**Replacement suction cup for robot grippers, 20 mm size**

**Who needs it**
- We sell vacuum gripper parts by catalogue to packing and assembly plants.
- Their robots pick round fruit, balls and some flat goods. The cup is a wear part, changed at the machine.

**What it must do**
- Hold 0.48 kg (4.7 N) at -60 kPa with the gripping face level and a safety factor of 4.
- Seal on balls from 30 mm diameter up, and on flat work.
- Seal on flat work that slants by up to 5°.
- Press on the work with no more than 3 N at landing.
- Leave no dark marks, and be safe on bare fruit.
- Survive cold rooms at -30 °C and brief contact with work at 150 °C.

**What it must fit**
- Outside diameter 20 mm, relaxed. Grippers for flat goods carry cups at 25 mm centres, which must not touch in use.
- Holder face to gripping plane: 12.5 mm, as taught in existing cells.
- A washer 1.6 mm thick lies between holder and cup.
- The holder's hollow M6 x 1 screw has a shank 8 mm long, a head 9 mm across and 2.5 mm high, and a 3 mm air passage. At least 2 mm of thread must reach into the holder before tightening. A stop in the holder sets the final squeeze.
- The screw is driven from the work side, with the air hose left connected.
- Holder, washer and screw are not supplied with the cup.

**Volume and cost**
- 50,000 a year.
- Unit cost below $0.50; tooling below $15,000.

**Who makes it**
- A contract maker of technical rubber and plastic parts, with injection, transfer and compression presses, extrusion, die cutting, bonding and a toolroom. Turned, stamped and plated metal parts come from nearby suppliers.

**Design reasoning**

**What the brief comes down to**

The load is 4.7 N with a factor of 4, so the vacuum should pull 18.8 N. At 60 kPa that takes 18.8 / 0.06 = 313 mm², a circle of 20.0 mm. The outside diameter is also 20 mm, so there is no area to spare. Every tenth of lip thickness costs holding force.

The washer takes 1.6 of the 12.5 mm mounting height, which leaves 10.9 mm for the cup. All heights below are measured from the gripping plane.

**1. A deep single skirt, so that a ball reaches the lip first**

- A shallow cup suits flat work but not the ball. A 30 mm ball resting on a 19.3 mm sealing edge rises 15 - √(15² - 9.65²) = 3.5 mm into the cup.
- A bellows gives more stroke than the work needs. Its fold is an undercut to strip off the core, and it lets the load sway.
- I choose one conical skirt round a 3 mm deep hollow, with a narrower pocket above it for the crown of the ball and the screw's head.

**2. How deep the hollow may be**

- At 2 mm the roof is too low. At the pocket's 5 mm radius the ball already stands 2.7 mm above the gripping plane, so it would hit the roof before the lip.
- At 5 mm, with the same bending circle of about 15 mm, the skirt would splay to 15 + 2 x 5.44 = 25.9 mm when flattened. Neighbouring cups at 25 mm centres would collide.
- At 3 mm the flattened skirt reaches about 22.5 mm, which leaves 2.5 mm between cups.
- Slanted work also fits. A 5° slant raises one side of the edge by 9.65 x tan 5° = 0.84 mm and lowers the other as much. If the robot lands 1 mm past first level contact, the skirt is pressed by 1.84 mm on the high side and 0.16 mm on the low side, so the whole ring touches.
- I estimate that rated flat work is drawn in by 2.1 mm, which is to be tested. The roof is the stop at 3 mm.

**3. An inner cone steeper than the ball**

- The roof is 13 mm across at its corner, so the cone rises 3 mm over 3.15 mm, or 43.6° from the gripping plane. The ball's surface at the lip lies at 40°. It therefore touches the edge and not the cone.
- With a 12 mm roof the cone would lie at 39.4°, and the ball would land on the cone instead.
- A 1 mm radius blends cone and roof where the skirt bends.

**4. A lip that gives away little area**

- The lip's end face is 0.4 mm wide and square to the outer flank. The cup lands on its inner edge, 19.3 mm across.
- That edge encloses 293 mm² and pulls 17.6 N, a factor of 3.7. A 1 mm lip would land on 18.3 mm and give only 3.3.
- The wall grows from 0.4 mm at the end face to about 1.7 mm at the roof. The edge follows the work while the root springs the skirt back.
- The flank leans 30° from the axis and meets the neck 5.0 mm up, with a 2 mm blend.

**5. Clamping rubber without a metal insert**

- A bonded bush would protect the rubber from the screw, but it adds 50,000 metal parts and a loading step. The holder's stop already limits the squeeze, so I choose plain rubber and save both.
- The web under the head is 4 mm thick. That leaves 8 - 1.6 - 4 = 2.4 mm of thread for the holder.
- The bore is 6 mm, size on size with the M6 shank. A 0.3 mm chamfer at its lower end guides the screw's tip.
- The pocket is 10 mm across and 3.9 mm deep, with 0.5 mm round the head. Its 0.5 mm corner radius ends at 9 mm diameter, so the head bears on a flat ring from 6.6 to 9 mm.
- The head ends 1.4 mm above the roof. A 30 mm ball drawn further in meets the pocket's rounded mouth before it can reach the metal.
- The load puts 4.7 N / 29 mm² = 0.16 MPa on this seat. The squeeze comes on top; it has to be worked out from the position of the holder's stop before the web is released.

**6. A neck that stays put while the skirt moves**

- The neck is 14.7 mm across, which leaves a 2.35 mm wall round the pocket. In tension it carries 4.7 N / 91 mm² = 0.05 MPa.
- The 2 mm shoulder radius leaves the top flat out to 10.7 mm.

**7. Rubber for fruit, cold and heat**

- Nitrile is cheaper, but it hardens at 150 °C and is usually filled with carbon black, which marks pale goods. Fluorocarbon takes the heat but stiffens in the cold room and costs more.
- Translucent silicone of 50 Shore A, without pigment, serves from -40 to 200 °C.
- Flattening stretches the sealing edge from 19.3 to 22.4 mm, or 16%, which this rubber recovers from.

**8. A mould that keeps flash off the seal**

- Injection moulding of liquid silicone runs faster, but it needs a cold-runner tool and dosing equipment. With $15,000 for tooling I choose a two-plate compression mould.
- The volume allows it. With 25 nests and a five-minute cycle, 50,000 cups take 2,000 cycles, about 170 press hours a year.
- The mould opens along the cup's axis. Outside, the cup never narrows toward the parting line; inside, each step is narrower than the one below. No slides are needed, and the soft rubber comes off the short straight walls without draft.
- A 0.2 mm upright band runs round the lip, and the plates part at its top. The flash line lies 0.4 mm above the sealing edge.
- The bore's mouth has a 0.2 mm round with the second seam at its foot, so no flash stands on the top face.

**Air path**

No hose or fitting belongs to the cup. Air leaves through the pocket and the screw's 3 mm passage. Hollow and pocket hold less than 1 ml, so there is little to evacuate at each pick.

**Making**

1. Cut the mould about 2.5% oversize for shrinkage.
2. Load each nest with a weighed slug of about 1.4 g for a 1.3 g cup.
3. Press and cure at about 170 °C.
4. Remove the flash at the rim band and in the bore.
5. Bake for about four hours at 200 °C to drive off volatiles before food contact.
6. Inspect the whole lip for nicks.

**Fitting and replacement**

1. Push the hollow screw in from the skirt side until its head seats in the pocket.
2. Lay the washer on the neck.
3. Drive the screw into the holder up to its stop, working through the hollow.
4. See that the skirt is still round.
5. Set the robot's landing. On flat work it stops 1 mm past first level contact. On balls it comes down slowly with the vacuum on and stops as the lip seals.
6. To replace a cup, undo the same screw. The hose stays on.

**Check against the brief**

- 4.7 N at -60 kPa with a factor of 4: missed on a ball, at 3.7 over the relaxed edge. On flat work the edge spreads past 20 mm, but the skirt also pushes back, so whether the factor reaches 4 there is to be tested. The 20 mm outside limit and a lip that can be moulded cause the gap. A question to the buyer: may grippers for balls run at -65 kPa, where 293 mm² x 0.065 / 4.7 N gives 4.05, or may the cup be rated at 17.6 / 4 = 4.4 N on balls?
- Balls from 30 mm: met by geometry, as the lip touches first; the seal on rough fruit skin is to be tested.
- Flat work: met by geometry, with a 3 mm stroke.
- 5° slant: met by geometry, with 0.16 mm still pressed on the low side.
- Landing force below 3 N: to be tested; I estimate 1.9 N at 1 mm on flat work, but a 30 mm ball meets the pocket's mouth after 0.5 mm. From there it bears on the thick neck instead of the skirt, so on balls that small the robot must stop before 0.5 mm. Fruit varies in size by more than that, so on balls I have the robot come down slowly with the vacuum on and stop as the lip seals, not at a taught height; whether it stops in time is to be tested.
- No dark marks: met, with no pigment or carbon black.
- Safe on bare fruit: to be tested on baked cups.
- -30 °C and brief 150 °C: met by the compound's range.
- Outside diameter: met, 20 mm.
- 25 mm centres: met, about 22.5 mm when flattened.
- 12.5 mm mounting height: met before tightening, 10.9 + 1.6; how far the squeeze on the web shifts the lip is to be tested.
- Thread into the holder: met, 2.4 mm.
- Change from the work side: met, as the 9 mm head sits in a 10 mm pocket that opens toward the work.
- 50,000 a year: met on the planned nests and cycle.
- Unit and tooling cost: not costed. One material, no insert and a mould without slides serve them, but the maker must price cup and 25-nest mould against $0.50 and $15,000 before release.

Trade-offs I accept:

- Only friction at the clamped web stops the cup from turning.
- With the gripping face vertical, the load hangs on friction, and I would halve the rating to about 2.4 N.

**Balls are not settled yet**

The model that follows carries 4.7 N at -60 kPa, and the buyer's answer on vacuum or rating is not in it. Its landing, 1 mm deep, is the one for flat work, where a 5° slant alone takes up 0.84 mm. The buyer's answer and the landing test on balls both hold up the cup's release, as do the sum for the squeeze on the web and the maker's prices.

design.py (build123d, millimetres) builds the pieces and their assembly, and ends with product, the parts list, where each made piece names the folder of its shop programs. Its other words: bodies: what moves as one, the first standing still; order: each copy with the way it comes from, and how far; show: about six seconds of the product at work; part_of: the larger machine; limbs: a latch, tab or flap that bends as part of its piece; carries: the load of its use; yearly: how many are made in a year; spec: the ratings, loads, sizes and flows of such a product; tools: tool points with their payload.

FILE: design.py
"""Deep vacuum cup, 20 mm: one moulding of translucent silicone, 50 Shore A.

It is sold as the rubber alone; hollow screw, washer and holder belong to the gripper.
"""
from math import asin, cos, degrees, hypot, pi, radians, sin, tan

from build123d import *


# Neck
HEIGHT = 10.9           # 12.5 mounted, with the holder's 1.6 washer
NECK_D = 14.7
SHOULDER_R = 2
MOUTH_R = 0.2           # fine round at the bore's mouth, with the mould's seam at its foot

# Skirt
LIP_D = 20
LIP_T = 0.4             # end face of the lip, square to the flank
RIM_H = 0.2             # upright band round the lip, with the mould's seam at its top
SKIRT_ANGLE = 30        # flank, from the axis
ROOT_R = 2              # blend of neck and skirt
HOLLOW_DEPTH = 3        # also the skirt's full stroke: flat work stops on the roof
ROOF_D = 13             # the lip meets a 30 mm ball before cone or roof do
ROOF_R = 1              # blend where the skirt bends

# Seat for the holder's hollow M6 x 1 screw
BORE_D = 6              # takes the M6 shank, size on size
WEB_T = 4               # seals under the screw's head; the holder sets the squeeze
POCKET_D = 10           # takes the screw's head
POCKET_R = 0.5          # corner and mouth of the pocket
LEAD_IN = 0.3           # for the screw's tip

# Rating
VACUUM_KPA = 60
SAFETY = 4              # with the lip level
TILT = 5                # degrees of slant in the work that the skirt takes up on landing
LANDING = 1             # stroke at which the robot sets the lip down
GRIP = 2.1              # stroke while flat work of the rated weight hangs on the vacuum
AIR_WAY_D = 3           # passage in the holder's screw
HOLD_N = round(pi * LIP_D**2 / 4 * VACUUM_KPA / 1000 / SAFETY, 1)

RIM_Z = LIP_T * sin(radians(SKIRT_ANGLE))                   # foot of the rim band
FLANK_Z = RIM_Z + RIM_H                                     # foot of the flank, the parting line
SEAL_D = LIP_D - 2 * LIP_T * cos(radians(SKIRT_ANGLE))      # the edge that lands on the work
ROOT_Z = FLANK_Z + (LIP_D - NECK_D) / 2 / tan(radians(SKIRT_ANGLE))
SEAT_Z = HEIGHT - WEB_T


def corner(section, diameter, z):
    """The corner of a half section at that diameter and height."""
    return section.vertices().sort_by_distance((diameter / 2, z))[0]


def make_cup():
    with BuildPart() as cup:
        # Neck and skirt
        with BuildSketch(Plane.XZ) as outside:
            with BuildLine():
                Polyline((0, 0), (SEAL_D / 2, 0), (LIP_D / 2, RIM_Z), (LIP_D / 2, FLANK_Z),
                         (NECK_D / 2, ROOT_Z), (NECK_D / 2, HEIGHT), (0, HEIGHT), close=True)
            make_face()
            fillet(corner(outside, NECK_D, HEIGHT), SHOULDER_R)
            fillet(corner(outside, NECK_D, ROOT_Z), ROOT_R)
        revolve(axis=Axis.Z)

        # Suction hollow and head pocket
        with BuildSketch(Plane.XZ) as hollow:
            with BuildLine():
                Polyline((0, 0), (SEAL_D / 2, 0), (ROOF_D / 2, HOLLOW_DEPTH), (POCKET_D / 2, HOLLOW_DEPTH),
                         (POCKET_D / 2, SEAT_Z), (0, SEAT_Z), close=True)
            make_face()
            fillet(corner(hollow, ROOF_D, HOLLOW_DEPTH), ROOF_R)
            fillet([corner(hollow, POCKET_D, z) for z in (HOLLOW_DEPTH, SEAT_Z)], POCKET_R)
        revolve(axis=Axis.Z, mode=Mode.SUBTRACT)

        # Bore through the web
        with Locations((0, 0, HEIGHT)):
            Hole(BORE_D / 2)
        entry, mouth = cup.edges(Select.LAST).filter_by(GeomType.CIRCLE).sort_by(Axis.Z)
        chamfer(entry, LEAD_IN)
        fillet(mouth, MOUTH_R)
    return cup.part


# The skirt is one unbroken ring that bends at its root and stretches round its lip, which stays sealed.
SECTORS = range(0, 360, 45)
BEND_R = (ROOF_D / 2 + NECK_D / 2 + (ROOT_Z - HOLLOW_DEPTH) * tan(radians(SKIRT_ANGLE))) / 2    # middle of the wall at the roof
SKIRT_L = hypot(SEAL_D / 2 - BEND_R, HOLLOW_DEPTH)
SECTOR_HALF = 3.5       # half the width of a sector
SECTOR_TOP = HOLLOW_DEPTH - 0.1     # just under the roof


def flare(lift):
    """Degrees that the skirt bends outward when the work lifts its lip so far."""
    return round(degrees(asin(HOLLOW_DEPTH / SKIRT_L) - asin((HOLLOW_DEPTH - lift) / SKIRT_L)), 1)


def sector(angle):
    """The stretch of skirt that lies at that angle from +x."""
    c, s = cos(radians(angle)), sin(radians(angle))
    spans = {-1: (-LIP_D, -SECTOR_HALF), 0: (-SECTOR_HALF, SECTOR_HALF), 1: (SECTOR_HALF, LIP_D)}
    (x0, x1), (y0, y1) = spans[round(c)], spans[round(s)]
    return {"name": f"Cup-skirt {angle}", "of": "Cup-1", "box": [[x0, y0, -1], [x1, y1, SECTOR_TOP]],
            "at": [BEND_R * c, BEND_R * s, HOLLOW_DEPTH], "axis": [s, -c, 0], "range": [0, flare(HOLLOW_DEPTH)]}


def pressed(stroke, tilt=0, high_side=0):
    """The skirt on flat work that has come in by stroke, and slants up by tilt toward high_side."""
    rise = SEAL_D / 2 * tan(radians(tilt))
    return {sector(a)["name"]: flare(stroke + rise * cos(radians(a - high_side))) for a in SECTORS}


if __name__ == "__main__":
    cup = make_cup()
    assembly = Compound(children=[
        Location((0, 0, 0)) * cup,  # Cup-1
    ])

product = {
    "name": "Deep silicone vacuum cup, 20 mm",
    "yearly": 50000,
    "part_of": "robot's vacuum gripper",
    "pieces": {"Cup": {"folder": "cup", "material": "silicone", "finish": "#ebe2dc translucent silicone"}},
    "bodies": {"cup": ["Cup-1"]},
    # No drive and no electrics: the holder draws the air out through the bore, and the skirt springs back by itself.
    "limbs": [sector(a) for a in SECTORS],
    "tools": [{"on": "Cup-1", "at": [0, 0, 0], "payload_kg": round(HOLD_N / 9.81, 2)}],
    "carries": [{"on": ["Cup-1"], "newtons": HOLD_N}],
    "order": [{"put": ["Cup-1"]}],
    "show": [
        {"move": pressed(LANDING, TILT, 0), "seconds": 1},      # lands on work that slants about Y
        {"move": pressed(LANDING, TILT, 90), "seconds": 1},     # follows it about X
        {"move": pressed(LANDING), "seconds": 0.8},             # sealed and level
        {"move": pressed(GRIP), "seconds": 1},                  # vacuum draws the work in
        {"move": pressed(GRIP), "seconds": 0.7},                # carries it
        {"move": pressed(0), "seconds": 1.5},                   # vented, it lets go
    ],
    "spec": {
        "size": [LIP_D, LIP_D, HEIGHT],
        "grams": 1.3,
        "flows": [{"of": "air", "bar": -VACUUM_KPA / 100, "in": [0, 0, 0.5], "out": [0, 0, HEIGHT - 0.5], "bore": AIR_WAY_D}],
    },
}
